**Background**

People in flats and upper storeys cannot safely clean the outer face of their windows. They need a corded window cleaning robot that one person sets on the pane from indoors, and that then wipes the glass by itself or under a handheld remote. We make small household appliances and plan to build 60,000 robots a year.

**Goals**

- Clean flat, framed panes from 400 × 400 mm upward, single or double glazed, on either face. Nobody has to reach the far side.
- Wipe to within 10 mm of a straight frame edge.
- In normal work, resist a pull of 60 N straight off the glass.
- Stay on the glass for at least 15 minutes after the mains fails.
- Obey the remote from both sides of the pane.
- Let the user take off the wiping cloth for washing, without tools.

**Constraints**

- Robot without its leads: at most 1.2 kg, and at most 330 × 170 × 100 mm.
- It is lifted with one hand, by a grip no wider than 80 mm.
- Supply: a desktop adapter of 24 V and 90 W, with a 5.5 × 2.5 mm barrel plug. The robot works up to 3.5 m from it.
- A safety rope, up to 5 mm thick, is tied to either end of the robot. A fall puts a jerk of 360 N on its anchor.
- Air from 0 to 40 °C, damp cloth and dirty water.
- Moulds for the large housings must be plain two-part tools without slides.
- Assembly is by hand at benches, with no shimming and no adjustment.

## Design

## How it clings and walks

**1. Vacuum holds it.** Magnets would need a partner on the far face, which the user cannot reach, and a double-glazed unit keeps the two far apart. A fan needs only one face.

**2. Two turning discs carry, wipe and seal.** The alternative is a body on two belts with a cloth round it. At the size limit its diagonal is √(330² + 170²) = 371 mm, which leaves 29 mm for turning in a 400 mm pane. Its cloth also rubs only at travelling speed. Two round pads clean by spinning: one disc holds while the body swings about it and the other wipes, then they change over. The pads are 145 mm across, on centres 146 mm apart, so the robot is 291 × 145 mm. The shell's rim lies 3.5 mm inside the pads, so cloth meets the frame first.

**3. One fan stands between the discs.** A fan over each disc would isolate a leak, but it adds about 115 g. Its 44 mm stack would stand on drive hoods that end at 49 mm, which makes 93 mm before shell and wiring. One central fan draws from both pads through a Z-shaped duct in the base and keeps the robot 90 mm high. The price is that a leak under one pad weakens both.

**4. The load cases follow.**
- Hold: each pad presses on a band from 60 to 67.5 mm radius. At 2.8 kPa the circles inside these bands give 2 × π × 0.060² × 2,800 = 63 N. At mid-band it is about 70 N.
- Sliding: while one disc turns, the other must hold the robot alone. With an assumed friction of 0.45 on damp glass that is 0.45 × 32 = 14 N, against a weight of 10 N.
- Wiping: 35 N × 0.45 × 0.064 m = 1.0 N m a disc. The running seal adds about 0.07.
- Swinging: with the body level, its weight gives 10 N × 73 mm = 0.73 N m. The wiping disc's reaction can carry this if it turns the right way, so both discs run in both directions.

## Air

**5. Fan.** A closed impeller 66 mm across runs at 24,000 rpm. It is estimated to take 11 mN m and leave 2.8 kPa under the pads at 3 l/s. The motor gives 20 mN m at that speed, which leaves a reserve for leaks. Impeller and shroud are glass-filled nylon, welded together. An aluminium bush gives them a reamed bore, and the eye runs with 0.3 mm of gap.

**6. The turning joint is sealed by a nitrile lip.** It is stuck under the base, points outward so that the vacuum presses it on, and is bent by 0.5 mm. The lower shaft bearing is a sealed type, since it stands between the vacuum and the gear pocket.

## Turning the discs

**7. Motor and reduction.** Each disc has a stock brushed 24 V motor, a two-start brass worm on a 52-tooth acetal wheel, then 13 to 60 spur teeth: 26 × 60/13 = 120 to 1.

| | Needed | Available |
|---|---|---|
| Wiping | 1.1 N m | 16 mN m × 120 × 0.63 = 1.2 N m at 65 rpm |
| Sticking | above 1.1 N m | 1.75 N m at the 1.1 A limit |

A single-start worm of the same module and diameter has half the lead angle. At a friction of 0.1 its stage falls from about 0.68 to 0.52 in efficiency. The two-start worm does not lock, and needs no brake: with both pads still on the glass, two pivots fix the body.

**8. Nothing should need setting by hand.** The base carries the lower bearings and the wheel pins. The inner cover carries the upper bearings, and its lips enter the gear pockets with 0.05 mm of radial play. Its pin seats are slots, 0.3 mm longer along the 179 mm line from pin to pin, because two mouldings never agree on that length. They stay close across it, which keeps the worm's centre distance. The lips, 146 mm apart, take up only 2 × 0.05 = 0.1 mm of such a difference, so they must be relieved along the robot's length and the gears' mesh worked out again.

**9. The motor hangs on steel.** The can may warm by about 40 K, so it can reach 80 °C in 40 °C air, too near the softening of ABS. A bent steel plate holds it clear of all plastic. The worm's bearing alone places it lengthwise, and the plate floats.

**10. Shaft and disc.** The shaft is stainless, because its foot lies in the damp. Air pressure on the base within the seal presses it down on each shaft with π × 47.5² × 0.0028 = 20 N in work, and about twice that at the fan's top speed with the inlets shut. The shaft's shoulder meets this at the upper bearing, and ribs carry it into the cover. An acetal wheel with ten vanes lets air through and takes the torque. The pad ring snaps on it, and the pad's elastic hem pulls off by hand.

## Power, and when it fails

**11. Current.** Fan 1.5 A, discs 2 × 1.1 A and logic 0.02 A make 3.72 A of the adapter's 3.75 A. Against a leak the fan takes up to 2.8 A, so the controller must then hold both discs to 0.9 A together.

**12. Battery.** Four lithium polymer cells store 14.8 V × 0.5 Ah = 7.4 Wh. The fan is wound for this voltage. Slowed to 19,500 rpm it takes 36 W × (19.5/24)³ = 19 W, which lasts about 20 minutes after losses. The hold is then 63 × (19.5/24)² = 42 N, or about 46 N at mid-band. The fan must run on in the same way when the power switch is turned off on the glass, since the robot would fall if the switch cut it. This isn't in the model yet: the rocker still cuts the rail of all three drives. The main board must hold that rail on, stop the discs and keep the fan at 19,500 rpm until the pressure sensor shows that the pads have left the glass. With both pads still, friction gives 0.45 × 42 = 19 N against the weight of 10 N.

**13. Wiring.** All electrics stay on the body, so no wire crosses a turning joint. The leads of socket and switch run through two combs under the crown and end in a loop that lets the shell be lifted by 80 mm. A silicone tube joins the duct to the pressure sensor. The main board has to be varnished, with its sockets and the sensor masked, because some damp exhaust passes it; no coating is specified so far.

## Hand, rope and remote

**14. Shell.** Two scoops narrow the crown to 68 mm over the grilles. Air leaves through these and through holes at both ends.

**15. Rope.** Each end of the base has a 6 mm eye with 2 mm of wall at each side and 9 mm of height: 360/(2 × 2 × 9) = 10 MPa in ABS on average. The peak beside the hole has still to be worked out.

**16. Remote.** One infrared receiver looks up through the dark window and one looks down between the pads.

## Making, at 60,000 a year

- Shell, base, inner cover, hood, grilles, pad rings: moulded ABS. The housings' side openings close on slopes, so they need no slides; the small grilles have them.
- Fan mount, impeller, shroud: moulded PA6-GF30.
- Vaned wheels: moulded acetal. Worm wheels: moulded acetal blanks, hobbed.
- Output gears: moulded PA6, with teeth made 0.8% small for swelling.
- Worms, shafts, bush: turned; the shafts' squares are milled.
- Motor plates: progressive die.
- Main board and two indicator boards: FR4.
- Window, strip, lens, gaskets, battery tape: die-cut sheet.
- Badge: moulded acrylic. Running seals: moulded nitrile. Pads: cut and sewn microfibre.
- Bought: motors, bearings, pins, clips, screws, connectors, pressure sensor, battery, switch, socket, adapter, mains lead, 4 m lead, remote.

## Assembly and service

1. Fit seals, lens and lower indicator board to the base.
2. Press gears and bearings on the shafts, then shafts and wheel pins into the base.
3. Build each motor with plate, worm, bearing and clip. Lower it with its worm wheel, in mesh.
4. Lay in battery and duct gasket; screw down the inner cover.
5. Build and balance the fan; screw it on with its hood.
6. Fit board and plugs, plug in the shell, and fix it with six screws from below.
7. Screw on the wheels; push on rings and pads.

For service, the pad rings come off first. The shell's screws lie outside the wheels, which can stay on.

## Check against the brief

| Target | Verdict |
|---|---|
| 400 mm pane | Length met, 291 mm; stepping to be tested |
| 10 mm from frame | 5 mm where a pad touches the frame; along a whole edge to be tested |
| 60 N pull | Not shown: 63 N calculated, 5% over on an estimated vacuum and without the weight's tilt; above 40 N the rings' catches share the pull; to be tested; if it falls short, the fan must run faster and the discs' current limit come down, as the adapter has only 0.03 A to spare |
| 15 minutes without mains | About 20 calculated for a new, warm pack; 15 take 19 W × 0.25 h = 4.8 Wh of its 7.4; to be tested with an aged pack at 0 °C |
| Remote from both sides | Receivers fitted; to be tested |
| Cloth off without tools | Met: held only by its elastic hem |
| 1.2 kg | 1.02 kg estimated; to be weighed |
| 330 × 170 × 100 mm | Met: 291 × 145 × 90 mm |
| Grip 80 mm | Met: 68 mm at the middle, 75 mm at the edges of a hand |
| 24 V, 90 W | 3.72 A; depends on the controller's limits |
| 3.5 m from adapter | Met: 4 m lead |
| Rope 5 mm, 360 N | Eye met, 6 mm; strength to be worked out at the hole and tested |
| 0 to 40 °C, damp | To be tested; the battery charges only in this range |
| Housing tools | Met: no slides |
| Assembly without setting | Not shown: the cover's lips need relief lengthwise; then their fit is to be tested |

Weak spots: round pads leave about 35 mm unwiped in each corner, measured diagonally; the buyer has yet to say whether that will do. The wiping torque has only 9% in hand at the rated load. The hold against sliding on one disc, 14 N against 10 N, rests on an assumed friction. For both, friction must be measured on wet glass before motor and fan speed are fixed. Gear life and the ring's catches are untried, and need endurance runs before release. Once the fan runs on after switching off, the robot is lifted off against it, which takes about 46 N straight off the glass, and up to about 69 N if the pads let no air in, since the fan then makes 5.6 × (19.5/28)² = 2.7 kPa. This pull has to be tested, since the pad rings must stay on. The vacuum at which the fan may stop has to be set by trial, because air rushing through the open duct still leaves some at the sensor.

design.py (build123d, millimetres) builds the pieces and their assembly, and ends with product, the parts list, where each made piece names the folder of its shop programs. Its other words: bodies: what moves as one, the first standing still; joins: how the copies of a body hold; joints: a tree, each at 0 in the pose drawn; holds_by: the pair that keeps a setting, or hand, or load; couples: gears, screws, belts and cables; cables: drawn only; order: each copy with the way it comes from, and how far; show: about six seconds of the product at work; beside: lies by the product; yearly: how many are made in a year; spec: the ratings, loads, sizes and flows of such a product; drives: what moves each axis; tools: tool points with their payload. Part 1 of 3:

FILE: design.py
"""Twin-disc window cleaning robot. Z points away from the glass, Y runs from the dark window to the power socket."""
import copy
import functools
import math

from build123d import *


# Axes and general sizes
DISC_Y = 73  # each disc's axis from the fan's
WALL, INNER_WALL, RIB, DRAFT = 2, 1.6, 1.2, 0.6
BOSS_D, PILOT_D, CLEAR_D = 6, 2.4, 3.3  # for 2.9 tapping screws
SMALL_BOSS_D, SMALL_PILOT_D, SMALL_CLEAR_D = 4.8, 1.8, 2.4  # for 2.2 tapping screws
LEAD_IN = 0.4
ROOT_R, SMALL_ROOT_R, CLOSE_ROOT_R = INNER_WALL / 2, RIB / 2, 0.3  # inside corners: of walls, of ribs and bosses, and where a neighbour fits closely
SHUT_OFF = 3  # the lean of faces on which the halves of a mould close
HALVES = (0, 180)  # the two drives are turned half round against each other

# Top shell
RIM_R, RIM_Z, BAND_Z, BAND_LEAN = 69, 30, 40, 3
FOOT_R, SIDE_LEAN = 66, 22
BEVEL_R, BEVEL_Y, BEVEL_LEAN = 52, 68, 43
CROWN_Z, CROWN_ACROSS, CROWN_ALONG = 89, 120, 315
LEDGE_Z, WAIST_X, SCOOP_R, SCOOP_LEAN = 66, 33, 255, 22
RECESS_Y, RECESS_Z, RECESS_SLOPE = 59, 72, 9
RECESS_W, RECESS_FLARE, RECESS_LEAN, RECESS_BACK_LEAN, RECESS_CORNER = 17.7, 14.5, 22, 8, 4
BLEND = 2.5
VENT_D, VENT_PITCH, VENT_Y, VENT_ARCS = 2, 4, 74.5, ((45.5, 15), (41.5, 14))
NOTCH_D, NOTCH_Y, ROPE_D, ROPE_Y = 13.5, 137, 6, 134
COLLAR_D, COLLAR_Z, COLLAR_DISH, BADGE_D, BADGE_Z, BADGE_T = 41, 89.3, (37, 0.4), 34, 88, 2
GATE_POCKET = (5, 0.7)  # in the badge's seat, for the vestige of its gate
SWITCH_V, SOCKET_V, SEAT_W, SEAT_DEEP = 26.6, 44.4, 18.5, 0.6  # measured along the recess floor
SWITCH_HOLE, SOCKET_HOLE, SOCKET_PAD_D, SOCKET_PANEL = 15.1, 8.6, 18, 3  # a pad behind the socket bears a pull on the lead
SWITCH_KEY, SOCKET_FLATS, KEY_PLAY = (1.8, 7.9), 7, 0.15  # width and reach of the switch's key; it and the socket's flats stop both from turning
LEAD_COMBS, COMB_Z, LEAD_Z = ((-10, 30), (-10, -30)), 81.5, 83.5  # they hold the leads of socket and switch under the crown
LEAD_PITCH, SUPPLY_LEAD_D, LEAD_D = 3, 1.6, 1.3
WINDOW_V, WINDOW_W, WINDOW_APEX, WINDOW_T = (5.6, 42.4), (15.3, 24.8), 47.8, 1
PLINTH_H, PLINTH_EDGE, PLINTH_SEAT = 1.2, 1.1, 0.8
LAMP_Y, LAMP_OPENING, LAMP_Z = -78, (15, 12), 63  # under the dark window
STRIP_SIZE, STRIP_V, SLIT_SIZE, SLIT_Y = (31, 3), 2.1, (28, 1.5), 60.7  # a slit at the foot of each recess; the strip covers one
GRILLE_T, GRILLE_LOW, GRILLE_HALF, GRILLE_TOP = 1.4, 67.4, (45, 47.7), (74.7, 80.8)
SLOT_W, SLOT_Z, SLOT_PITCH = 1.6, (70.5, 78), (8, 9)
OUTLET_HALF, OUTLET_Z = 22, (69.5, 79)  # behind each grille
HOOK_T, HOOK_BARB, HOOK_Z, HOOK_LONG = 1.4, 0.4, (OUTLET_Z[0] + 0.1, OUTLET_Z[1] - 0.1), 2.4

# Base
BASE_Z, BASE_ROUND = 21, 4
FLOOR_Z, SPLIT_Z = BASE_Z + WALL, 38  # the inner cover lies on the plane of the worm axes
TOWERS, TOWER_Z, TOWER_BORE, TOWER_PILOTS = ((37, 112), (-45, 102), (-54, 24)), 48, 6.4, (8.5, 8.5, 12)  # their screws pass outside the wheels
COVER_SCREWS = ((-25, 93), (58, 86), (29, 58), (-51, 58), (-46, 8))
DUCT_X, DUCT_Y, DUCT_W, DUCT_EYE = -38, (30, 86), 13, 36
PORT_X, PORT_SIZE = -35.5, (7, 24)
POCKET_R, WHEEL_POCKET_R, WORM_BOX = 25.6, 20.2, 4.6  # room for output gear, worm wheel and worm
SEAL_R, SEAL_FOOT, SEAL_LIP, SEAL_GAP, SEAL_PRELOAD = (41.6, 44.2, 47.5), 1.3, 1, 2.6, 0.5  # the lip is drawn free; with the vacuum it presses with 3 N, and the gap strays by 0.3
BATTERY_SIZE, BATTERY_OUT, BATTERY_TURN, TAPE_T = (54, 22, 22), 41, 12, 1  # four cells of 5 x 20 x 50, placed from the disc's axis
UNDER_LAMP, UNDER_LAMP_Z, LENS_SIZE = (57, -2), 28, (11, 17)
GASKET_T, GASKET_GAP, GASKET_W = 1.5, 1, 4

# Disc drives: a worm stage of 26 to 1, then a spur stage of 60 to 13
PRESSURE, BACKLASH = 20, 0.15
SPUR_MODULE, PINION_TEETH, GEAR_TEETH, SHIFT = 0.8, 13, 60, 0.3  # the pinion is shifted out and the gear in
GEAR_SWELL = 0.008  # nylon grows by so much in room air; the output gear's teeth are moulded that much small
MODULE, TEETH, STARTS, WORM_PITCH_D = 0.7, 52, 2, 6  # the module is the normal one
LEAD_ANGLE = math.degrees(math.asin(STARTS * MODULE / WORM_PITCH_D))
AXIAL_MODULE = MODULE / math.cos(math.radians(LEAD_ANGLE))
WHEEL_PITCH_R, WORM_PITCH, WORM_LEAD = AXIAL_MODULE * TEETH / 2, math.pi * AXIAL_MODULE, STARTS * math.pi * AXIAL_MODULE
WHEEL_RIM_R = WHEEL_PITCH_R - 4 * MODULE  # inside the worm wheel's rim
LAY_OUT, LAY_TURN = SPUR_MODULE * (PINION_TEETH + GEAR_TEETH) / 2, 25  # the worm wheel's pin from the disc's axis
LAY_X, LAY_Y = LAY_OUT * math.cos(math.radians(LAY_TURN)), DISC_Y + LAY_OUT * math.sin(math.radians(LAY_TURN))
LAY_PIN, LAY_PIN_Z, LAY_FITS, LAY_PLAY = (3, 26), 19, (2.95, 3.15, 3.05), 0.2  # ISO 2338; its holes in base, wheel and cover; the wheel's play at each end
LAY_SLOT = 0.3  # the cover's holes are slots, this much longer along the line from pin to pin: that distance scatters between the two mouldings
PINION_Z, WHEEL_Z, WHEEL_BOSS_D, GEAR_RIM_Z, GEAR_HUB_D = (25.5, 33.5), (33.5, 40.5), 7, (25.5, 32.7), 13.5
WORM_X, MOTOR_Y, WORM_Y = LAY_X + WHEEL_PITCH_R + WORM_PITCH_D / 2, LAY_Y - 21.5, LAY_Y - 18.5  # the worm's axis, the motor's face and the hub's end
WORM_HUB_D, WORM_STEPS, WORM_BORE, WORM_DRILL = 7.5, (9.8, 13.8, 23.2, 31.5, 37), 2.28, 2.2  # hub, run-out, thread, neck and journal
WORM_CLIP = (1.9, 4.5, 0.5)  # DIN 6799: groove, outside, thickness; with it the bearing takes the 22 N of thrust both ways
MOTOR_D, MOTOR_L, MOTOR_BOSS, MOTOR_SHAFT, MOTOR_SCREWS, MOTOR_TAB = 27.7, 47, (10, 2), (2.3, 12), 16, (9, 5)  # can size 395
MOTOR_FLOAT, SADDLE_BACK = 0.5, 36  # the can hangs on its plate and touches no plastic; only the worm's bearing places it lengthwise
PLATE_T, PLATE_HALF, PLATE_FLANGE, PLATE_ARCH, PLATE_HOLES = 1.2, 9.8, 5, 5, (10.1, 2.7)
LOWER_BEARING, UPPER_BEARING, WORM_BEARING = (8, 16, 5, 10.6), (5, 11, 5, 6.9), (3, 10, 4, 5.2)  # 688, 685, 623: bore, outside, width, inner ring
SHAFT_D, GEAR_FLATS, SHAFT_FOOT_D, FOOT_FLATS, SHAFT_STEP, SHAFT_TAP = 10, 7.2, 7.9, 5.8, 6.2, (3, 8)  # a square for the gear and one for the wheel
SEAT_GRIP, SQUARE_GRIP, JOURNAL_GRIP, END_PLAY = 0.09, 0.08, 0.006, 0.25  # fits on the diameter (the journals are k5), and the shaft's play between both seats
SHAFT_Z, HUB_Z, GEAR_Z, UPPER_Z = 9, 20.5, (30, 40.5), 41.5

# Discs
PAD_D, PAD_T, PAD_H, HEM_R = 145, 3, 14, 57
RING_R, RING_EYE, RING_SOLE, RING_DECK, RING_COLLAR_Z, RING_RIBS, RING_PLAY = PAD_D / 2 - PAD_T, 41.6, 60, 8, 15, 24, 0.2
WHEEL_R, WHEEL_EYE, WHEEL_HUB_D, VANES, VANE_T = 50, 39.5, 12, 10, (2.5, 1.7)  # the vanes carry the disc's torque, and taper from the hub to the wall
CATCHES, CATCH_W, CATCH_R, CATCH_Z, CATCH_SLIT = 5, 12, 41, (4, 14), 1.2  # sprung tongues of the wheel's inner wall: outer face, tip and root
CATCH_GRIP, CATCH_BACK, CATCH_LEAD, CATCH_WINDOW_R = 0.6, 55, 25, 43  # the ring goes on with about 50 N and peels off with about 30 N at its rim
WEBS, WEB_T, WEB_R, LUGS, LUG_R, LUG_W, LUG_Z, RIDGE = 24, 1, 43.8, 6, 45, 10.4, 16.4, 0.2

# Inner cover and fan
COVER_EDGE, DOME_H, LIP_H, LIP_PLAY = 48, 3.3, 4.5, 0.05  # a lip in each gear pocket centres the upper bearing over the lower
COVER_Z = SPLIT_Z + WALL
CASING_R, MOUNT_Z, EYE_D, EYE_GAP = 36, 52.8, 26, 0.3
FAN_SCREWS_R, FAN_SCREWS_TURN, SPIGOT = 44, -25, (5.2, 1.4)  # two spigots centre the impeller in its eye
IMPELLER_R, IMPELLER_Z, IMPELLER_T, IMPELLER_HUB = 33, 48.2, 1.4, (8, 42.5, 51.5)
BUSH_D, BUSH_BORE, BUSH_WAIST = 5, 2.98, (4.2, 2)  # the bore is reamed H7 and pressed on the h6 shaft
SHROUD_Z, BLADES, BLADE_T, BLADE_R, BLADE_CENTRE, BLADE_ARC, BLADE_SEAT = (42.4, 45.2), 9, 1.2, 44, 31, (134, 30), 0.4
FAN_MOTOR_D, FAN_MOTOR_L, FAN_SHAFT_D, FAN_BOSS_D, FAN_MOTOR_SCREWS = 28, 24, 3, 9, 16
MOUNT_R, MOUNT_RIBS, CUP_H = (33.6, 39.5), 6, 7
HOOD_Z, HOOD_TOP, HOOD_HALF, HOOD_WINDOW_Z = 62.5, 82, (25, 18.5, 21), (65, 79)
FAN_LEAD_Z, LEAD_NOTCH = 66, (6.2, 57.8)  # width and top of the notch that the fan's lead fills
FENCE = (48.7, 8, 8.4)  # reach, width and height of the hood's fork for the battery's lead
BARB_AT, BARB_D, BARB_BORE, BARB_Z = (-DUCT_X, -46), 3, 1.2, 44.5

# Boards
BOARD_T, BOARD_Z, BOARD_HOLE = 1.6, 51, 3.2
BOARD_OUTLINE = ((44, -65), (44, -96), (29, -104), (22, -120))  # one half
BOARD_SCREWS = ((-39, -83), (39, -83), (-6, -101.5))
LAMP_BOARD, LAMP_SCREWS, LAMP_WIRES_Y = (30, 14), 23, -4.8
XH, VH = (2.5, 11.5, 6.1), (3.96, 15.5, 8.5)  # JST side-entry headers: pitch, depth, height
SOCKETS_Y, PINS_Y, VH_PIN_HOLE, PLUG_IN, PLUG_OUT = -77, -74.8, 1.7, 6, 1.5
BOARD_SOCKETS = {"motor B": (-39, 2, XH), "supply": (-29.5, 2, VH), "switch": (-19.5, 2, XH), "fan": (-6, 4, XH), "battery": (8, 3, XH), "motor A": (20, 2, XH)}  # x, poles, series
PH_PITCH, PH_POLES, PH_HIGH, PH_SOCKETS = 2, 6, 6, ((-29, -91), (29, -91))  # JST PH, upright
PLUG_GRIP = 0.02
SENSOR_AT, SENSOR_SIZE, SENSOR_PORT_Z = (BARB_AT[0], -71), (10, 7, 6), 3.5

# Switch and socket
SWITCH_BEZEL, SWITCH_LIP, SWITCH_DEPTH, SWITCH_TAB_L, SWITCH_TABS_V, ROCKER_D, ROCKER_TIP = 16.5, 1.8, 12, 7, (0, 4.4), 12.2, 10  # round rocker for a 15 hole
SOCKET_THREAD, SOCKET_OUT, SOCKET_DEPTH, SOCKET_TAB_X, NUT_FLATS, NUT_T = 8, 7, 11, 3, 10.5, 2  # M8 x 0.75, for a 5.5 x 2.5 barrel plug
PANEL = WALL - SEAT_DEEP

# The kit that lies beside the robot
ADAPTER_SIZE, ADAPTER_AT, ADAPTER_LEAD_X = (57, 137, 33), Location((-183.5, -43), 1.2), -17.5
REMOTE_SIZE, REMOTE_AT = (33, 135, 15), Location((148, -13))
REMOTE_KEYS = ((0, 50, 15, 7, 2.5), (-7.7, 37, 11, 7, 2.5), (7.7, 37, 11, 7, 2.5), (0, 16.5, 27, 27, 8), (-7.7, -7.4, 11, 7, 2.5), (7.7, -7.4, 11, 7, 2.5))  # x, y, width, length, corner
BARREL_D, BARREL_BORE, BARREL_L = 5.5, 2.5, 11  # DC barrel 5.5 x 2.5
BLADE_PITCH, BLADE_SIZE = 12.7, (1.5, 6.3, 16)  # NEMA 1-15
SLEEVE_L, GRIP_L, ELBOW_Z, COUPLER_L = 14, 20, -13, 24


def sin(angle):
    return math.sin(math.radians(angle))


def cos(angle):
    return math.cos(math.radians(angle))


def tan(angle):
    return math.tan(math.radians(angle))


def both(points):
    """Each point, and its twin half a turn round the fan's axis."""
    return [(s * x, s * y) for s in (1, -1) for x, y in points]


DECK = Plane((0, RECESS_Y, RECESS_Z), x_dir=(1, 0, 0), z_dir=(0, sin(RECESS_SLOPE), cos(RECESS_SLOPE)))  # floor of the socket's recess
WINDOW_DECK = Plane(Rot(0, 0, 180) * DECK.location)
FAN_SCREWS = [(FAN_SCREWS_R * cos(FAN_SCREWS_TURN + a), FAN_SCREWS_R * sin(FAN_SCREWS_TURN + a)) for a in range(0, 360, 90)]
FAN_SPIGOTS = FAN_SCREWS[::2]
LAMP_POSTS = [(s * LAMP_SCREWS / 2, LAMP_Y) for s in (1, -1)]
UNDER_LAMP_POSTS = [(UNDER_LAMP[0], UNDER_LAMP[1] + s * LAMP_SCREWS / 2) for s in (1, -1)]
WORM_BEARING_Y, WORM_ROOM_Y = WORM_Y + WORM_STEPS[3], WORM_Y + WORM_STEPS[4] + 0.7
WORM_BORE_DEEP = MOTOR_Y + MOTOR_SHAFT[1] - WORM_Y  # the motor's shaft is pressed home on the bore's floor
HOOD_MOUTH_Y = MOTOR_Y + PLATE_T + 2.3 + MOTOR_FLOAT  # clear of the motor screws' heads
LAY_AT, BATTERY_AT = (LAY_X, LAY_Y), Pos(0, DISC_Y) * Rot(0, 0, BATTERY_TURN) * Pos(0, BATTERY_OUT)
LEAD_SLOTS = [((k - 1.5) * LEAD_PITCH, d) for k, d in enumerate((SUPPLY_LEAD_D, SUPPLY_LEAD_D, LEAD_D, LEAD_D))]
UP, DOWN = (Align.CENTER, Align.CENTER, Align.MIN), (Align.CENTER, Align.CENTER, Align.MAX)


# Features that many pieces share

def outline(points):
    """A polygon; a third number at a corner is its radius."""
    with BuildSketch() as sketch:
        area = sum(a[0] * b[1] - a[1] * b[0] for a, b in zip(points, [*points[1:], points[0]]))
        Polygon(*[p[:2] for p in (points if area > 0 else points[::-1])], align=None)
        for x, y, radius in (p for p in points if len(p) > 2):
            fillet(sketch.vertices().sort_by_distance((x, y, 0))[0], radius)
    return sketch.sketch


def turned(points, arc=360):
    """An (r, z) outline revolved about Z."""
    with BuildPart() as part:
        revolve(Plane.XZ * outline(points), Axis.Z, arc)
    return part.part


def prism(points, plane, start, end):
    with BuildPart() as part:
        extrude(plane.offset(start) * outline(points), end - start, dir=plane.z_dir)
    return part.part


def peg(d, z0, z1, at=(0, 0), lean=DRAFT):
    """A round post or bore, d across at z0, that narrows by lean toward z1."""
    end = d / 2 - abs(z1 - z0) * tan(lean)
    return Pos(*at) * turned([(0, z0), (d / 2, z0), (end, z1), (0, z1)])


def bore(d, z0, z1, at=(0, 0), lean=0):
    """A hole with a lead-in at its mouth, z0."""
    way = math.copysign(LEAD_IN, z1 - z0)
    return Pos(*at) * turned([(0, z0), (d / 2 + LEAD_IN, z0), (d / 2, z0 + way), (d / 2 - abs(z1 - z0) * tan(lean), z1), (0, z1)])


def pilot(z0, z1, at, d=PILOT_D):
    """The cored hole for a tapping screw."""
    return bore(d, z0, z1, at, DRAFT)


def drafted(sketch, z0, z1, lean=DRAFT):
    """A sketch at z0 extruded to z1, narrowing by lean."""
    plane = Plane((0, 0, z0), z_dir=(0, 0, math.copysign(1, z1 - z0)))
    with BuildPart() as part:
        extrude(Pos(0, 0, z0) * sketch, abs(z1 - z0), dir=plane.z_dir)
        if lean:
            draft([f for f in part.faces() if abs(f.normal_at().Z) < 0.1], plane, lean)
    return part.part


def block(x0, x1, y0, y1, z0, z1, lean=DRAFT):
    return drafted(outline([(x0, y0), (x1, y0), (x1, y1), (x0, y1)]), z0, z1, lean)


def rooted(bodies, z, radius=ROOT_R):
    """Walls or bosses with rounded roots, on an oversize floor whose top is at z."""
    with BuildPart() as part:
        with Locations((0, 0, z)):
            Box(4 * RIM_R, 6 * DISC_Y, WALL, align=DOWN)
        rim = part.edges()
        add(bodies)
        fillet([e for e in part.edges().filter_by(Plane.XY) if abs(e.center().Z - z) < 0.01 and e not in rim], radius)
    return part.part


def dished(pocket, end=0, radius=ROOT_R):
    """A pocket that is rounded round its floor (end 0) or its roof (end -1)."""
    with BuildPart() as part:
        add(pocket)
        fillet(part.faces().sort_by(Axis.Z)[end].edges(), radius)
    return part.part


def rounded(width, length, radius, at=(0, 0)):
    with BuildSketch() as sketch:
        with Locations(at):
            RectangleRounded(width, length, radius)
    return sketch.sketch


def slot(a, b, width):
    with BuildSketch() as sketch:
        SlotCenterPoint(((a[0] + b[0]) / 2, (a[1] + b[1]) / 2), b, width)
    return sketch.sketch


def along_worm(radius, y0, y1):
    """A cylinder on the axis of the worm at the socket end."""
    with BuildPart() as part:
        with BuildSketch(Plane.XZ.offset(-y1)):
            with Locations((WORM_X, SPLIT_Z)):
                Circle(radius)
        extrude(amount=y1 - y0)
    return part.part


def beside_worm(half, y0, y1, z0, z1, lean=DRAFT):
    """A block that is centred on that axis."""
    return block(WORM_X - half, WORM_X + half, y0, y1, z0, z1, lean)


def oval(points, half=DISC_Y):
    """An (r, z) outline run round a racetrack whose ends are centred at +-half."""
    section = Plane.XZ * outline(points)
    with BuildPart() as side:
        extrude(Pos(0, half) * section, 2 * half, dir=(0, -1, 0))
        add(Pos(0, half) * turned(points, 180))
    with BuildPart() as part:
        add([Rot(0, 0, turn) * side.part for turn in HALVES])
    return part.part


def keyed(d, flats):
    """The section of the output shaft where it is square."""
    with BuildSketch() as sketch:
        Circle(d / 2)
        Rectangle(flats, flats, mode=Mode.INTERSECT)
    return sketch.sketch


# The skin: inset 0 is the outside of the shell, inset WALL the room within it

def creases(part):
    """The sharp edges on top of a quarter of the skin."""
    faces = {}
    for face in part.faces():
        for edge in face.edges():
            faces.setdefault(edge, []).append(face)
    inside = [(e, f) for e, f in faces.items() if len(f) == 2 and e.center().Z > BAND_Z + 5 and 0.01 < e.center().X < RIM_R + 5 and 0.01 < e.center().Y < DISC_Y + RIM_R]
    return [e for e, (a, b) in inside if a.normal_at(e @ 0.5).get_angle(b.normal_at(e @ 0.5)) > 5]


def crown(inset):
    axis = Axis((0, 0, CROWN_Z - CROWN_ALONG), (1, 0, 0))
    with BuildSketch(Plane.XZ) as arch:
        with Locations((0, CROWN_Z - CROWN_ACROSS)):
            Circle(CROWN_ACROSS - inset)
        Rectangle(170, 200, align=(Align.CENTER, Align.MIN), mode=Mode.INTERSECT)
    with BuildPart() as part:
        add(revolve(arch.sketch, axis, 70, mode=Mode.PRIVATE).rotate(axis, -35))
        Box(80, 150, 100, align=Align.MIN, mode=Mode.INTERSECT)
    return part.part


def scoop(inset):
    r, z = SCOOP_R + inset * tan(45 - SCOOP_LEAN / 2), LEDGE_Z - inset
    return Pos(WAIST_X + SCOOP_R, 0) * Rot(0, 0, 150) * turned([(150, z), (r, z, 3 + inset), (r + 40 * tan(SCOOP_LEAN), z + 40), (150, z + 40)], 60)


def recess(inset):
    floor, back_lean, long = DECK.offset(-inset), RECESS_BACK_LEAN + RECESS_SLOPE, 100
    back = -inset * tan(45 - back_lean / 2)
    half = RECESS_W + inset * tan(45 - RECESS_LEAN / 2) / cos(RECESS_FLARE)
    with BuildPart() as part:
        with BuildSketch(floor):
            add(outline([(s * (half + v * tan(RECESS_FLARE)), v) for s, v in ((-1, back), (1, back), (1, long), (-1, long))]))
        extrude(amount=25)
        draft(part.faces().sort_by(Axis(DECK.origin, DECK.y_dir))[0], floor, -back_lean)
        draft([f for f in part.faces() if abs(f.normal_at().X) > 0.5], floor, -RECESS_LEAN)
        fillet([e for e in part.edges() if abs((e % 0.5).dot(DECK.z_dir)) > 0.5], RECESS_CORNER + inset)
        fillet(part.faces().sort_by(Axis(DECK.origin, DECK.z_dir))[0].edges(), 1 + inset)
    return part.part


@functools.cache
def skin(inset=0):
    low, top = RIM_Z - inset, CROWN_Z + 6
    rim, foot, bevel = RIM_R - inset, FOOT_R - inset / cos(SIDE_LEAN), BEVEL_R - inset / cos(BEVEL_LEAN)
    step = BAND_Z - 1.5 - inset / 2
    side = [(0, low), (rim + inset * tan(BAND_LEAN), low), (rim - (step - RIM_Z) * tan(BAND_LEAN), step, 1.5), (foot, BAND_Z, 1), (foot - (top - BAND_Z) * tan(SIDE_LEAN), top), (0, top)]
    slope = [(0, 10), (bevel + (LEDGE_Z - 10) * tan(BEVEL_LEAN), 10), (bevel - (top - LEDGE_Z) * tan(BEVEL_LEAN), top), (0, top)]
    with BuildPart() as part:
        add(crown(inset))
        for body, mode in ((recess(inset), Mode.SUBTRACT), (scoop(inset), Mode.SUBTRACT), (oval(slope, BEVEL_Y), Mode.INTERSECT), (oval(side), Mode.INTERSECT)):
            add(body, mode=mode)
            if inset in (0, WALL):  # both faces of the wall are blended
                fillet(creases(part.part), WALL / 2 if inset else BLEND)
        mirror(about=Plane.YZ)
        mirror(about=Plane.XZ)
    return part.part


def window_outline(margin=0):
    (near, far), (narrow, wide) = WINDOW_V, WINDOW_W
    with BuildSketch() as sketch:
        with BuildLine():
            Polyline((wide, far), (narrow, near), (-narrow, near), (-wide, far))
            ThreePointArc((-wide, far), (0, WINDOW_APEX), (wide, far))
        make_face()
        fillet(sketch.vertices(), 2)
        if margin:
            offset(amount=margin)
    return sketch.sketch


def waist(z, y=0):
    """The x of a scoop's steep face."""
    return WAIST_X + SCOOP_R - math.sqrt((SCOOP_R + (z - LEDGE_Z) * tan(SCOOP_LEAN)) ** 2 - y ** 2)


def shell_outlet():
    """The opening behind a grille."""
    return block(waist(OUTLET_Z[1]) - 5, WAIST_X + 2, -OUTLET_HALF, OUTLET_HALF, *OUTLET_Z, lean=0)


def rope_notch(grow=0):
    return drafted(slot((0, NOTCH_Y), (0, NOTCH_Y + 15), NOTCH_D + 2 * grow), RIM_Z + WALL - grow, LEDGE_Z, -2)


def vent_places():
    across = [(r, (k - (count - 1) / 2) * VENT_PITCH) for r, count in VENT_ARCS for k in range(count)]
    return both([(x, VENT_Y + math.sqrt(r * r - x * x)) for r, x in across])


def on_deck(v, height=0):
    return DECK.from_local_coords((0, v, height))


def lead_comb():
    """A rib under the crown; each core is pressed into a slot that is a little narrower."""
    half = 2 * LEAD_PITCH + 1
    with BuildPart() as comb:
        add(block(-half, half, -RIB / 2, RIB / 2, CROWN_Z, COMB_Z))
        for x, d in LEAD_SLOTS:
            w = d / 2 - 0.05
            side = [(w + LEAD_IN, COMB_Z), (w + 0.05, COMB_Z + LEAD_IN), (w - 0.02, LEAD_Z + d / 2)]
            add(prism([(x + u, z) for u, z in side] + [(x - u, z) for u, z in side[::-1]], Plane.XZ, -RIB, RIB), mode=Mode.SUBTRACT)
    return comb.part


def panel_holes():
    """The switch's hole with its keyway, and the socket's with two flats."""
    (wide, reach), switch_y = SWITCH_KEY, on_deck(SWITCH_V, -SEAT_DEEP - PANEL / 2).Y
    with BuildSketch() as holes:
        with Locations((0, on_deck(SOCKET_V, -SEAT_DEEP - SOCKET_PANEL / 2).Y)):
            Circle(SOCKET_HOLE / 2)
            Rectangle(SOCKET_FLATS + KEY_PLAY, 2 * SOCKET_HOLE, mode=Mode.INTERSECT)
        with Locations((0, switch_y)):
            Circle(SWITCH_HOLE / 2)
            Rectangle(wide + KEY_PLAY, reach + KEY_PLAY, align=(Align.CENTER, Align.MIN))
    return holes.sketch


@functools.cache
def make_top_shell():
    with BuildPart() as inside:
        add([peg(SMALL_BOSS_D, LAMP_Z, RECESS_Z, at, -DRAFT) for at in LAMP_POSTS])
        add(peg(COLLAR_D - 2 * WALL, BADGE_Z - WALL, CROWN_Z, lean=-45))
        add(DECK * peg(SOCKET_PAD_D, -SEAT_DEEP - SOCKET_PANEL, -WALL / 2, (0, SOCKET_V), -15))
        add([Pos(*at) * lead_comb() for at in LEAD_COMBS])
    with BuildPart() as room:
        add(skin(WALL))
        add([Rot(0, 0, turn) * rope_notch(WALL) for turn in HALVES], mode=Mode.SUBTRACT)
        fillet(room.edges(Select.NEW), WALL / 2)
        add([peg(BOSS_D, TOWER_Z, LEDGE_Z + 1, at, -DRAFT) for at in both(TOWERS)], mode=Mode.SUBTRACT)
        fillet([e for e in room.edges(Select.NEW) if abs(e.center().Y) > DISC_Y], SMALL_ROOT_R)  # the middle two stand in a crease, which braces them
        add(inside.part, mode=Mode.SUBTRACT)
    with BuildPart() as shell:
        add(skin())
        add(turned([(0, CROWN_Z - 4), (COLLAR_D / 2 + 1, CROWN_Z - 4), (COLLAR_D / 2 - 0.5, COLLAR_Z, 1), (0, COLLAR_Z)]))
        add(WINDOW_DECK * drafted(window_outline(PLINTH_EDGE + 0.3), -0.5, PLINTH_H, RECESS_SLOPE + 3))
        add(room.part, mode=Mode.SUBTRACT)
        add(peg(BADGE_D + 0.3, BADGE_Z, CROWN_Z + 1, lean=-2), mode=Mode.SUBTRACT)
        add(peg(GATE_POCKET[0], BADGE_Z, BADGE_Z - GATE_POCKET[1], lean=45), mode=Mode.SUBTRACT)
        add(peg(COLLAR_DISH[0], COLLAR_Z, COLLAR_Z - COLLAR_DISH[1], lean=60), mode=Mode.SUBTRACT)
        add(WINDOW_DECK * drafted(window_outline(0.15), PLINTH_H - PLINTH_SEAT, PLINTH_H + 1, -RECESS_SLOPE - 1), mode=Mode.SUBTRACT)
        add(WINDOW_DECK * drafted(rounded(STRIP_SIZE[0] + 0.3, STRIP_SIZE[1] + 0.1, 0.5, (0, STRIP_V)), -PLINTH_SEAT, 1, -RECESS_SLOPE - 1), mode=Mode.SUBTRACT)
        add(DECK * drafted(slot((0, SWITCH_V), (0, SOCKET_V), SEAT_W), -SEAT_DEEP, 1, -30), mode=Mode.SUBTRACT)
        for turn in HALVES:
            add([Rot(0, 0, turn) * cut for cut in (rope_notch(), shell_outlet())], mode=Mode.SUBTRACT)
        with BuildSketch(Plane.XY.offset(TOWER_Z)):
            with Locations(vent_places()):
                Circle(VENT_D / 2)
            add(panel_holes())
            add([rounded(*SLIT_SIZE, 0.5, at) for at in both([(0, SLIT_Y)])])
            add(rounded(*LAMP_OPENING, 2, (0, LAMP_Y)))
        extrude(amount=RECESS_Z + 2 - TOWER_Z, mode=Mode.SUBTRACT)
        add([peg(ROPE_D, RIM_Z - 1, RIM_Z + WALL + 1, at, 0) for at in both([(0, ROPE_Y)])], mode=Mode.SUBTRACT)
        add([pilot(TOWER_Z, TOWER_Z + deep, at) for at, deep in zip(both(TOWERS), 2 * TOWER_PILOTS)], mode=Mode.SUBTRACT)
        add([pilot(LAMP_Z, LAMP_Z + 5.5, at, SMALL_PILOT_D) for at in LAMP_POSTS], mode=Mode.SUBTRACT)
    return shell.part


def waist_band(out, depth):
    """A layer of the scoop's steep face, from out in front of it to depth behind it (both along X)."""
    rows = [(SCOOP_R + (z - LEDGE_Z) * tan(SCOOP_LEAN) + d, z) for z, d in ((TOWER_Z, -out), (TOWER_Z, depth), (CROWN_Z + 6, depth), (CROWN_Z + 6, -out))]
    return Pos(WAIST_X + SCOOP_R, 0) * Rot(0, 0, 160) * turned(rows, 40)


def grille_hook():
    """A catch that snaps behind the end of the outlet as the plate bows; it leans with the wall."""
    y, face = OUTLET_HALF - 0.1, waist(HOOK_Z[0], OUTLET_HALF)
    behind = face - WALL / cos(SCOOP_LEAN) - 0.1
    section = [(face + 0.5, y), (behind, y), (behind, y + HOOK_BARB + 0.1), (behind - 0.5, y + HOOK_BARB + 0.1), (behind - HOOK_LONG, y - 0.3), (behind - HOOK_LONG, y - HOOK_T), (face + 0.5, y - HOOK_T - 0.1)]
    with BuildPart() as hook:
        extrude(Pos(0, 0, HOOK_Z[0]) * outline(section), (HOOK_Z[1] - HOOK_Z[0]) / cos(SCOOP_LEAN), dir=(-sin(SCOOP_LEAN), 0, cos(SCOOP_LEAN)))
    return hook.part


def make_grille():
    (foot, tip), (end, top) = GRILLE_HALF, GRILLE_TOP
    with BuildPart() as grille:
        with BuildSketch(Plane.YZ.offset(WAIST_X - 15)) as face:
            with BuildLine():
                Polyline((-tip, end), (-foot, GRILLE_LOW), (foot, GRILLE_LOW), (tip, end))
                ThreePointArc((tip, end), (0, top), (-tip, end))
            make_face()
            fillet(face.vertices(), 1)
            for k in range(-2, 3):
                add(slot((k * SLOT_PITCH[0], SLOT_Z[0] + SLOT_W / 2), (k * SLOT_PITCH[1], SLOT_Z[1] - SLOT_W / 2), SLOT_W), mode=Mode.SUBTRACT)
        extrude(amount=30)
        add(waist_band(GRILLE_T, 0), mode=Mode.INTERSECT)
        add([grille_hook(), grille_hook().mirror(Plane.XZ)])
    return grille.part


def make_strip():
    with BuildPart() as strip:
        extrude(rounded(*STRIP_SIZE, 0.5), WINDOW_T)
    return strip.part


def make_badge():
    r = BADGE_D / 2
    with BuildPart() as badge:
        add(turned([(0, 0), (r, 0), (r - 0.05, BADGE_T, 0.6), (r - 1.3, BADGE_T, 0.3), (r - 1.6, BADGE_T - 0.4), (0, BADGE_T - 0.4)]))
    return badge.part


def make_window():
    with BuildPart() as window:
        extrude(window_outline(), WINDOW_T, dir=(0, 0, 1))
    return window.part


# Base and inner cover

def duct_body(width, z0, z1, lean):
    """The Z-shaped duct from both ports to the fan's eye."""
    bend, end = (DUCT_X, DUCT_Y[0]), (DUCT_X, DUCT_Y[1])
    with BuildPart() as part:
        add([Rot(0, 0, turn) * drafted(slot(bend, end, width), z0, z1, lean) for turn in HALVES])
        add(drafted(slot(*both([bend]), width), z0, z1, lean))
        add(peg(DUCT_EYE + width - DUCT_W, z0, z1, lean=lean))
    return part.part


def gear_pockets(radius, grow, z1, lean):
    """Rooms for output gear and worm wheel, measured on the split plane."""
    return [peg(2 * (radius + grow), SPLIT_Z, z1, (0, DISC_Y), lean), peg(2 * (WHEEL_POCKET_R + grow), SPLIT_Z, z1, LAY_AT, lean)]


def worm_pockets(grow, z1, lean):
    """Rooms in the base for the motor plate, whose flanges lie against the walls, and for the worm."""
    half, front = PLATE_HALF + 0.18, MOTOR_Y + PLATE_FLANGE + MOTOR_FLOAT + 0.1
    return [beside_worm(half + grow, MOTOR_Y - MOTOR_FLOAT - 0.1 - grow, front + grow, SPLIT_Z, z1, lean),
            block(WORM_X - half, WORM_X + WORM_BOX + grow, MOTOR_Y, WORM_BEARING_Y - 1.5, SPLIT_Z, z1, lean)]


def worm_seat():
    """The worm bearing's seat, which holds its outer ring both ways. Both halves have a lead-in."""
    _, outside, width, _ = WORM_BEARING
    r, near, far = outside / 2 + 0.02, WORM_BEARING_Y - 0.05, WORM_BEARING_Y + width + 0.05
    with BuildPart() as part:
        add(along_worm(r, near, far))
        add(along_worm(r - 1.2, near - 3, WORM_ROOM_Y))
        add([beside_worm(r + LEAD_IN, near - LEAD_IN, far + LEAD_IN, SPLIT_Z, SPLIT_Z + s * 1.2, 25) for s in (1, -1)])
    return part.part


def bearing_seat(d, z0, z1):
    """A seat on the disc's axis, open at z0. It has no draft, and grips the ring all round."""
    return bore(d - SEAT_GRIP, z0, z1, (0, DISC_Y))


def tower(at):
    return peg(TOWER_BORE + 2 * INNER_WALL - 0.4, TOWER_Z, FLOOR_Z - 1, at, -DRAFT)


def base_outside(inset=0):
    r, z, top = RIM_R - inset, BASE_Z + inset, RIM_Z + inset
    return oval([(0, z), (r - (RIM_Z - z) * tan(2), z, BASE_ROUND - inset), (r + inset * tan(2), top), (0, top)])


def drive_walls():
    """The block that holds the pockets of one drive, and a saddle that catches the motor in a fall."""
    low, saddle = FLOOR_Z - 0.5, MOTOR_Y - SADDLE_BACK
    with BuildPart() as walls:
        add([*gear_pockets(POCKET_R, INNER_WALL, low, -DRAFT), *worm_pockets(INNER_WALL, low, -DRAFT)])
        add(beside_worm(WORM_BEARING[1] / 2 + WALL, WORM_BEARING_Y - 2, WORM_ROOM_Y + INNER_WALL, SPLIT_Z, low, -DRAFT))
    return [walls.part, beside_worm(MOTOR_D / 2 + 1, saddle - RIB, saddle, SPLIT_Z - 5, low, -DRAFT)]


def drive_room():
    """Pockets of one drive, with their lead-ins. The motor plate stands on the floor, so its pocket keeps square corners."""
    plate, worm = worm_pockets(0, FLOOR_Z, DRAFT)
    with BuildPart() as room:
        add([dished(pocket) for pocket in (*gear_pockets(POCKET_R, 0, FLOOR_Z, DRAFT), worm)])
        add(plate)
        add(peg(2 * (POCKET_R + LEAD_IN), SPLIT_Z, SPLIT_Z - 1, (0, DISC_Y), 30))
        add(beside_worm(PLATE_HALF + 0.6, MOTOR_Y, MOTOR_Y + PLATE_FLANGE + 1, SPLIT_Z, SPLIT_Z - 1.2, 25))
    return [room.part, along_worm(MOTOR_D / 2 + MOTOR_FLOAT, MOTOR_Y - MOTOR_L, MOTOR_Y + MOTOR_FLOAT + 0.1), worm_seat()]


def port():
    return rounded(*PORT_SIZE, 3, (PORT_X, DISC_Y))


def base_hollows():
    """What is cored out from below, with rounded corners: screw towers, and the blocks under the worm bearings."""
    under_seat = beside_worm(WORM_BEARING[1] / 2 + 0.2, WORM_BEARING_Y + 0.8, WORM_ROOM_Y - 0.3, BASE_Z - 1, SPLIT_Z - WORM_BEARING[1] / 2 - WALL)
    with BuildPart() as hollow:
        add(under_seat)
        fillet([e for e in hollow.edges() if e.center().Z > BASE_Z], ROOT_R)
    towers = [dished(peg(TOWER_BORE, TOWER_Z - WALL, BASE_Z - 1, at, -DRAFT), -1, CLOSE_ROOT_R) for at in both(TOWERS)]
    return [*towers, *(Rot(0, 0, turn) * hollow.part for turn in HALVES)]


@functools.cache
def make_base():
    low, gasket_z = FLOOR_Z - 0.5, SPLIT_Z - GASKET_GAP
    long, wide, high = BATTERY_SIZE
    with BuildPart() as duct:
        add(duct_body(DUCT_W + 2 * INNER_WALL, gasket_z, low, -DRAFT))
        add(duct_body(DUCT_W, gasket_z, FLOOR_Z, DRAFT), mode=Mode.SUBTRACT)
    with BuildPart() as battery_pocket:  # a bracket round each end; the gear pockets close its third side
        add(drafted(rounded(long + 1 + 2 * RIB, wide + 1 + 2 * RIB, 1 + RIB), FLOOR_Z + high / 2, low, -DRAFT))
        add(drafted(rounded(long + 1, wide + 1, 1), FLOOR_Z + high / 2, low, DRAFT), mode=Mode.SUBTRACT)
        add([block(6 - long / 2, long / 2 - 6, 0, wide, SPLIT_Z, BASE_Z), block(-long, long, -wide, 3 - wide / 2, SPLIT_Z, BASE_Z)], mode=Mode.SUBTRACT)
    with BuildPart() as guide:  # ribs that centre the shell
        r = RIM_R - WALL
        add(prism([(r - 4, low), (r - 1, low), (r + 0.5, low + 2), (r + 0.5, RIM_Z - 0.2), (r - 0.25, RIM_Z - 0.2), (r - 0.4, RIM_Z + 2), (r - 1.2, RIM_Z + 3), (r - 2.2, RIM_Z + 3)], Plane.XZ, -RIB / 2, RIB / 2))
    bosses = [*(peg(LOWER_BEARING[1] + 2 * WALL, FLOOR_Z + LOWER_BEARING[2], low, at, -DRAFT) for at in both([(0, DISC_Y)])),
              *(peg(WHEEL_BOSS_D, PINION_Z[0] - LAY_PLAY, low, at, -DRAFT) for at in both([LAY_AT])),
              *(tower(at) for at in both(TOWERS)),
              *(peg(BOSS_D, SPLIT_Z, low, at, -DRAFT) for at in both(COVER_SCREWS)),
              *(peg(SMALL_BOSS_D, UNDER_LAMP_Z, low, at, -DRAFT) for at in UNDER_LAMP_POSTS),
              *(peg(ROPE_D + 2 * WALL, RIM_Z, low, at, -DRAFT) for at in both([(0, ROPE_Y)]))]
    with BuildPart() as floor:
        add(rooted([duct.part, *(Rot(0, 0, turn) * wall for turn in HALVES for wall in drive_walls())], FLOOR_Z))
        add([Rot(0, 0, turn) * room for turn in HALVES for room in drive_room()], mode=Mode.SUBTRACT)
        add(rooted([*bosses, BATTERY_AT * battery_pocket.part], FLOOR_Z, SMALL_ROOT_R))
        add(oval([(0, low), (RIM_R - WALL, low), (RIM_R - WALL, TOWER_Z + 1), (0, TOWER_Z + 1)]), mode=Mode.INTERSECT)
    with BuildPart() as base:
        add(base_outside())
        add(base_outside(WALL), mode=Mode.SUBTRACT)
        add(floor.part)
        for turn in HALVES:
            end, (screw_x, screw_y) = Rot(0, 0, turn) * Pos(0, DISC_Y), COVER_SCREWS[1]
            add(Rot(0, 0, turn) * block(WORM_X + WORM_BOX + INNER_WALL / 2, screw_x, screw_y - RIB / 2, screw_y + RIB / 2, SPLIT_Z, low, -DRAFT))  # ties that screw's boss to the wall
            add([end * Rot(0, 0, a) * guide.part for a in (15, 70, 110, 165)] + [Rot(0, 0, turn) * Pos(0, -45) * guide.part])
            add(end * turned([(SEAL_R[0] - 1.2, BASE_Z), (SEAL_R[0] - 1.1, BASE_Z - SEAL_FOOT), (SEAL_R[0] - 0.3, BASE_Z - SEAL_FOOT), (SEAL_R[0], BASE_Z - SEAL_FOOT + 0.3), (SEAL_R[0], BASE_Z)]))  # centres the running seal
            add(Rot(0, 0, turn) * peg(WHEEL_BOSS_D, BASE_Z + 0.5, LAY_PIN_Z - 1.4, LAY_AT, 10))
        add([block(x - RIB / 2, x + RIB / 2, s * (ROPE_Y + 3), s * (DISC_Y + RIM_R - 1.5), RIM_Z, FLOOR_Z - 0.1, -DRAFT) for s in (1, -1) for x in (-2.5, 2.5)])  # ribs from the rope's eye to the rim
        add(base_hollows(), mode=Mode.SUBTRACT)
        add([pilot(SPLIT_Z, FLOOR_Z + 1.5, at) for at in both(COVER_SCREWS)], mode=Mode.SUBTRACT)
        add([pilot(UNDER_LAMP_Z, FLOOR_Z - 0.5, at, SMALL_PILOT_D) for at in UNDER_LAMP_POSTS], mode=Mode.SUBTRACT)
        add([peg(CLEAR_D, TOWER_Z + 1, TOWER_Z - WALL - 1, at, 0) for at in both(TOWERS)], mode=Mode.SUBTRACT)
        add([peg(ROPE_D, RIM_Z + 1, BASE_Z - 1, at, -DRAFT) for at in both([(0, ROPE_Y)])], mode=Mode.SUBTRACT)
        add([peg(ROPE_D + 1.6, BASE_Z, BASE_Z + 0.9, at, 45) for at in both([(0, ROPE_Y)])], mode=Mode.SUBTRACT)  # no edge to chafe the rope
        for turn in HALVES:
            add(Rot(0, 0, turn) * bearing_seat(LOWER_BEARING[1], FLOOR_Z + LOWER_BEARING[2], FLOOR_Z), mode=Mode.SUBTRACT)
            add(Rot(0, 0, turn) * peg(LOWER_BEARING[1] - 3, BASE_Z - 1, FLOOR_Z + 1, (0, DISC_Y), 0), mode=Mode.SUBTRACT)
            add(Rot(0, 0, turn) * bore(LAY_FITS[0], PINION_Z[0] - LAY_PLAY, LAY_PIN_Z, LAY_AT), mode=Mode.SUBTRACT)
            add(Rot(0, 0, turn) * drafted(port(), FLOOR_Z + ROOT_R, BASE_Z - 1, 0), mode=Mode.SUBTRACT)
        add(drafted(rounded(LENS_SIZE[0] + 0.3, LENS_SIZE[1] + 0.3, 2, UNDER_LAMP), BASE_Z + PLINTH_SEAT, BASE_Z - 1, -2), mode=Mode.SUBTRACT)
        add(drafted(rounded(LENS_SIZE[0] - 3, LENS_SIZE[1] - 3, 1, UNDER_LAMP), FLOOR_Z + 1, BASE_Z, 0), mode=Mode.SUBTRACT)
    return base.part


def cover_plate():
    """It lies on ducts, gear pockets and the motor plates' flanges, and leaves both motors in the open."""
    can, plate, side, end = WORM_X - MOTOR_D / 2 - 1, MOTOR_Y + PLATE_T + MOTOR_FLOAT + 0.2, WORM_X + PLATE_HALF + INNER_WALL, WORM_ROOM_Y + INNER_WALL
    left, right, duct_end = WORM_X - WORM_BOX - INNER_WALL, WORM_X + WORM_BOX + INNER_WALL, DUCT_Y[1] + DUCT_X + COVER_EDGE
    half = [(COVER_EDGE, -4), (can, 12), (can, plate), (left, plate), (left, HOOD_MOUTH_Y), (right, HOOD_MOUTH_Y), (right, plate), (side, plate), (side, LAY_Y + 6), (right + 0.4, end - 2.5),
            (right - 0.4, end), (left, end), (LAY_X, end - 1), (-POCKET_R, duct_end), (-COVER_EDGE, duct_end, COVER_EDGE + DUCT_X)]
    with BuildSketch() as plate:
        add(outline([(s * x, s * y, *corner) for s in (1, -1) for x, y, *corner in half]))
        Circle(CASING_R + WALL)
        with Locations(both([LAY_AT])):
            Circle(WHEEL_POCKET_R + INNER_WALL + 0.2)
        with Locations(*both(COVER_SCREWS), *FAN_SCREWS, *BOARD_SCREWS):
            Circle(BOSS_D / 2 + 1)
    return plate.sketch


def pin_slot(z0, z1):
    """The wheel pin's seat in the cover, open at z0. It is close across the line to the other pin, and so keeps the worm's centre distance."""
    along = Vector(LAY_AT).normalized() * LAY_SLOT / 2
    ends = [(LAY_X + s * along.X, LAY_Y + s * along.Y) for s in (1, -1)]
    with BuildPart() as seat:
        add(drafted(slot(*ends, LAY_FITS[2]), z1, z0, -DRAFT))
        add(drafted(slot(*ends, LAY_FITS[2] + 2 * LEAD_IN), z0, z0 + LEAD_IN, 45))
    return seat.part


def cover_domes(grow):
    """The outside (grow = the wall) or the room (0) of the hoods over one drive."""
    roof, cap, thrust, pin = SPLIT_Z + DOME_H, UPPER_Z + UPPER_BEARING[2] + END_PLAY, WHEEL_Z[1] + LAY_PLAY, LAY_PIN_Z + LAY_PIN[1] + 0.3
    with BuildPart() as domes:
        add([pocket if grow else dished(pocket, -1) for pocket in gear_pockets(POCKET_R - INNER_WALL, grow, roof + grow, 1)])
        add(along_worm(WORM_BOX + grow, HOOD_MOUTH_Y - (0 if grow else 1), WORM_BEARING_Y - 1.5))
        if grow:
            add(along_worm(WORM_BEARING[1] / 2 + grow, WORM_BEARING_Y - 2, WORM_BEARING_Y + WORM_BEARING[2] + grow))
            add(along_worm(WORM_BEARING[1] / 2 - 1.2 + grow, WORM_BEARING_Y, WORM_ROOM_Y + grow))
            add(peg(UPPER_BEARING[1] + 2 * grow + 0.6, roof, cap + 0.5 + grow, (0, DISC_Y)))
            add(peg(LAY_PIN[0] + 2 * grow + 0.6, roof, pin + grow, LAY_AT))
        else:
            add(peg(WHEEL_BOSS_D, thrust, roof, LAY_AT, -45), mode=Mode.SUBTRACT)  # the wheel's hub runs on it, and its rim clear of the roof
            add([worm_seat(), bearing_seat(UPPER_BEARING[1], roof, cap), pin_slot(thrust, pin)])
            add(peg(UPPER_BEARING[1] - 2.4, cap, cap + 0.5, (0, DISC_Y), 0))
        split(bisect_by=Plane.XY.offset(SPLIT_Z))
    return domes.part

def cover_lip():
    """It enters the gear pocket before the pin meets its seat."""
    outer, inner, end = POCKET_R - LIP_PLAY, POCKET_R - INNER_WALL, SPLIT_Z - LIP_H
    with BuildPart() as lip:
        add(Pos(0, DISC_Y) * turned([(inner, SPLIT_Z), (inner + 0.1, end), (outer - 0.6, end), (outer - 0.04, end + 1), (outer, SPLIT_Z, LEAD_IN), (outer + 0.5, SPLIT_Z), (outer + 0.5, SPLIT_Z + 1), (inner, SPLIT_Z + 1)]))
        add(peg(2 * WHEEL_POCKET_R + 1, SPLIT_Z, end, LAY_AT, -1), mode=Mode.SUBTRACT)
    return lip.part


@functools.cache
def make_inner_cover():
    casing_z, low = MOUNT_Z - GASKET_GAP, COVER_Z - 0.5
    roof, seat = SPLIT_Z + DOME_H + INNER_WALL, UPPER_BEARING[1] / 2 + 1
    with BuildPart() as cover:
        hoods = [Rot(0, 0, turn) * hood for turn in HALVES for hood in gear_pockets(POCKET_R - INNER_WALL, INNER_WALL, roof, 1)]
        add(rooted([*hoods, peg(2 * (CASING_R + INNER_WALL), casing_z, low, lean=-DRAFT)], COVER_Z))
        add(rooted([peg(BOSS_D + (1.2 if at in FAN_SPIGOTS else 0), MOUNT_Z, low, at, -DRAFT) for at in FAN_SCREWS], COVER_Z, SMALL_ROOT_R))
        add(drafted(cover_plate(), SPLIT_Z, MOUNT_Z + 1, 0), mode=Mode.INTERSECT)
        add([Rot(0, 0, turn) * shape for turn in HALVES for shape in (cover_domes(INNER_WALL), cover_lip())])
        add([peg(SPIGOT[0], MOUNT_Z, MOUNT_Z + SPIGOT[1], at, 5) for at in FAN_SPIGOTS])
        with Locations(both([(0, DISC_Y)])), PolarLocations(0, 6):  # ribs that carry the discs' thrust into the hoods' walls
            add(prism([(seat, roof - 0.5), (POCKET_R - 1, roof - 0.5), (POCKET_R - 1, roof + 0.3), (seat, roof + 4)], Plane.XZ, -1, 1) & block(0, POCKET_R, -RIB / 2, RIB / 2, roof - 0.5, BOARD_Z))
        add([peg(BOSS_D, BOARD_Z, low, at, -DRAFT) for at in BOARD_SCREWS])
        add(peg(BARB_D, BARB_Z, low, BARB_AT, -1))  # nipple for the pressure tube
        add(dished(peg(2 * CASING_R, casing_z, COVER_Z)), mode=Mode.SUBTRACT)
        add([Rot(0, 0, turn) * cover_domes(0) for turn in HALVES], mode=Mode.SUBTRACT)
        add([pilot(MOUNT_Z + (SPIGOT[1] if at in FAN_SPIGOTS else 0), COVER_Z, at) for at in FAN_SCREWS], mode=Mode.SUBTRACT)
        add([pilot(BOARD_Z, floor, at) for at, floor in zip(BOARD_SCREWS, (roof - 0.4, COVER_Z, COVER_Z))], mode=Mode.SUBTRACT)  # the first stands on a hood
        add(peg(BARB_BORE, BARB_Z, SPLIT_Z, BARB_AT, -DRAFT), mode=Mode.SUBTRACT)
        with BuildSketch(Plane.XY.offset(SPLIT_Z)):
            Circle(EYE_D / 2 + IMPELLER_T + EYE_GAP)
            with Locations(both(COVER_SCREWS)):
                Circle(CLEAR_D / 2)
        extrude(amount=WALL, mode=Mode.SUBTRACT)
    return cover.part


def make_duct_gasket():
    middle = DUCT_W + INNER_WALL
    with BuildPart() as gasket:
        add(duct_body(middle + GASKET_W, 0, GASKET_T, 0))
        add(duct_body(middle - GASKET_W, 0, GASKET_T, 0), mode=Mode.SUBTRACT)
    return gasket.part


def washer(inner, outer, thickness):
    with BuildPart() as part:
        with BuildSketch():
            Circle(outer)
            Circle(inner, mode=Mode.SUBTRACT)
        extrude(amount=thickness)
    return part.part


def make_fan_gasket():
    inner = MOUNT_R[0] + RIB + SMALL_ROOT_R
    return washer(inner, inner + GASKET_W, GASKET_T)


def make_running_seal():
    """A face seal. Its lip points outward, so that the vacuum presses it on the wheel."""
    (eye, foot, tip), low = SEAL_R, BASE_Z - SEAL_GAP - SEAL_PRELOAD
    heel = (foot - SEAL_LIP - 0.3, BASE_Z - SEAL_FOOT)
    slope = math.degrees(math.atan2(heel[1] - low, tip - heel[0]))
    back = (tip + SEAL_LIP * sin(slope), low + SEAL_LIP * cos(slope))
    with BuildPart() as seal:
        add(turned([(eye, BASE_Z), (eye, heel[1]), heel, (tip, low), back, (foot, back[1] + (back[0] - foot) * tan(slope), 0.5), (foot + 0.1, BASE_Z)]))
    return seal.part


def make_battery_tape():
    with BuildPart() as tape:
        extrude(rounded(BATTERY_SIZE[0] - 2, BATTERY_SIZE[1] - 2, 2), TAPE_T)
    return tape.part


def make_lamp_lens():
    with BuildPart() as lens:
        extrude(rounded(*LENS_SIZE, 2), WINDOW_T)
    return lens.part


# Disc drive

def make_motor_plate():
    """Its web lies on the motor's face, with +X toward the floor; two flanges take the motor's torque and the worm's side load."""
    web, foot, top = PLATE_HALF - 2 * PLATE_T, SPLIT_Z - FLOOR_Z, 0.1
    inner = PLATE_HALF - PLATE_T
    with BuildPart() as plate:
        with BuildSketch():
            add(slot((-PLATE_ARCH, 0), (PLATE_ARCH, 0), 2 * web))
        extrude(amount=PLATE_T)
        add(prism([(-PLATE_HALF, PLATE_FLANGE), (-PLATE_HALF, 0, 2 * PLATE_T), (PLATE_HALF, 0, 2 * PLATE_T), (PLATE_HALF, PLATE_FLANGE),
                   (inner, PLATE_FLANGE), (inner, PLATE_T, PLATE_T), (-inner, PLATE_T, PLATE_T), (-inner, PLATE_FLANGE)], Plane.YZ, top, foot))
        with BuildSketch():
            Circle(PLATE_HOLES[0] / 2)
            with GridLocations(MOTOR_SCREWS, 0, 2, 1):
                Circle(PLATE_HOLES[1] / 2)
        extrude(amount=PLATE_T, mode=Mode.SUBTRACT)
    return plate.part


def worm_profile():
    """The turned blank, from the bearing's end to the hub's."""
    hub, start, thread, neck, end = WORM_STEPS
    tip, journal, root = WORM_PITCH_D / 2 + MODULE, (WORM_BEARING[0] + JOURNAL_GRIP) / 2, WORM_PITCH_D / 2 - 1.25 * MODULE - 0.05
    return [(journal - 0.3, end), (journal, end - 0.3), (journal, neck), (root, neck), (root, thread), (tip - 0.8, thread), (tip, thread - 0.8),
            (tip, start + 0.8), (tip - 0.8, start), (root, start), (root, hub), (WORM_HUB_D / 2, hub), (WORM_HUB_D / 2, 0.3), (WORM_HUB_D / 2 - 0.3, 0)]


def worm_groove(radius):
    """The groove's width at that radius."""
    return WORM_PITCH / 2 + BACKLASH + 2 * (radius - WORM_PITCH_D / 2) * tan(PRESSURE) / cos(LEAD_ANGLE)


def make_worm():
    root, out = WORM_PITCH_D / 2 - 1.25 * MODULE, WORM_PITCH_D / 2 + MODULE + 0.2
    mesh, clip = LAY_Y - WORM_Y - WORM_LEAD / 4, WORM_STEPS[3] + WORM_BEARING[2]  # a groove faces +Y where the wheel meets it
    groove = Plane.XZ * outline([(r, s * worm_groove(r) / 2) for r, s in ((root, -1), (out, -1), (out, 1), (root, 1))])
    with BuildPart() as turn:
        with BuildLine(mode=Mode.PRIVATE) as path:
            Helix(WORM_LEAD, WORM_LEAD, WORM_PITCH_D / 2)
        sweep(groove, path.line, is_frenet=True)
    with BuildPart() as worm:
        add(turned([(0, WORM_STEPS[4]), *worm_profile(), (0, 0)]))
        for k in range(-3, 3):
            add(Pos(0, 0, mesh + k * WORM_PITCH) * turn.part, mode=Mode.SUBTRACT)
        add(Pos(0, 0, clip) * washer(WORM_CLIP[0] / 2, WORM_BEARING[0], WORM_CLIP[2] + 0.05), mode=Mode.SUBTRACT)
        add([bore(WORM_BORE, 0, WORM_BORE_DEEP - 0.5), peg(WORM_DRILL, 0, WORM_BORE_DEEP, lean=0)], mode=Mode.SUBTRACT)  # the reamer stops short of the drilled floor
    return worm.part


def toothed(teeth, module, turn, shift=0, thinned=0, helix=0):
    """The section of an involute gear with rounded roots; its first tooth points along turn."""
    pitch = module * teeth / 2 / cos(helix)
    base, root, tip = pitch * math.cos(math.atan(tan(PRESSURE) / cos(helix))), pitch + (shift - 1.25) * module, pitch + (shift + 1) * module
    foot, half = max(base, root + 0.2 * module), (90 + math.degrees(2 * shift * tan(PRESSURE))) / teeth - math.degrees(thinned / 2 / pitch)

    def involute(r):
        angle = math.acos(base / r)
        return math.degrees(math.tan(angle) - angle)

    def at(r, tooth, angle=0):
        return r * cos(turn + tooth * 360 / teeth + angle), r * sin(turn + tooth * 360 / teeth + angle)

    def flank(r, tooth, side):
        return at(r, tooth, side * (half + involute(pitch) - involute(r)))

    with BuildSketch() as section:
        with BuildLine():
            for k in range(teeth):
                for side in (-1, 1):
                    ThreePointArc([flank(r, k, side) for r in (foot, (foot + tip) / 2, tip)])
                Line(flank(tip, k, -1), flank(tip, k, 1))
                ThreePointArc(flank(foot, k, 1), at(root, k + 0.5), flank(foot, k + 1, -1))
        make_face()
    return section.sketch


def wheel_blank():
    """The worm wheel as moulded: a cup on its pinion."""
    (low, high), tip = WHEEL_Z, WHEEL_PITCH_R + MODULE
    hub, rim, web = WHEEL_BOSS_D / 2, WHEEL_RIM_R, low + WALL
    with BuildPart() as blank:
        add(turned([(0, low), (tip, low), (tip, high), (rim + 0.1, high), (rim, web, 0.5), (hub, web, 0.5), (hub - 0.1, high), (0, high)]))
        with PolarLocations(0, 6):
            add(block(hub - 0.5, rim + 0.5, -RIB / 2, RIB / 2, web - 0.5, high - 1, 1))
        add(drafted(toothed(PINION_TEETH, SPUR_MODULE, LAY_TURN, SHIFT), *PINION_Z, 0))
        add(bore(LAY_FITS[1], PINION_Z[0], high), mode=Mode.SUBTRACT)
    return blank.part


def make_worm_wheel():
    (low, high), root = WHEEL_Z, WHEEL_PITCH_R - 1.25 * MODULE
    twist = math.degrees(tan(LEAD_ANGLE) / WHEEL_PITCH_R)  # for each millimetre
    teeth = toothed(TEETH, MODULE, twist * (low - SPLIT_Z), helix=LEAD_ANGLE)
    with BuildPart() as rim:
        add(Pos(0, 0, low) * Solid.extrude_linear_with_rotation(teeth.face(), (0, 0, 0), (0, 0, high - low), twist * (high - low)))
        Cylinder(root - 1, 4 * SPLIT_Z, mode=Mode.SUBTRACT)
    with BuildPart() as wheel:
        add(wheel_blank())
        Cylinder(root - 0.5, 4 * SPLIT_Z, mode=Mode.INTERSECT)
        add(rim.part)
    return wheel.part
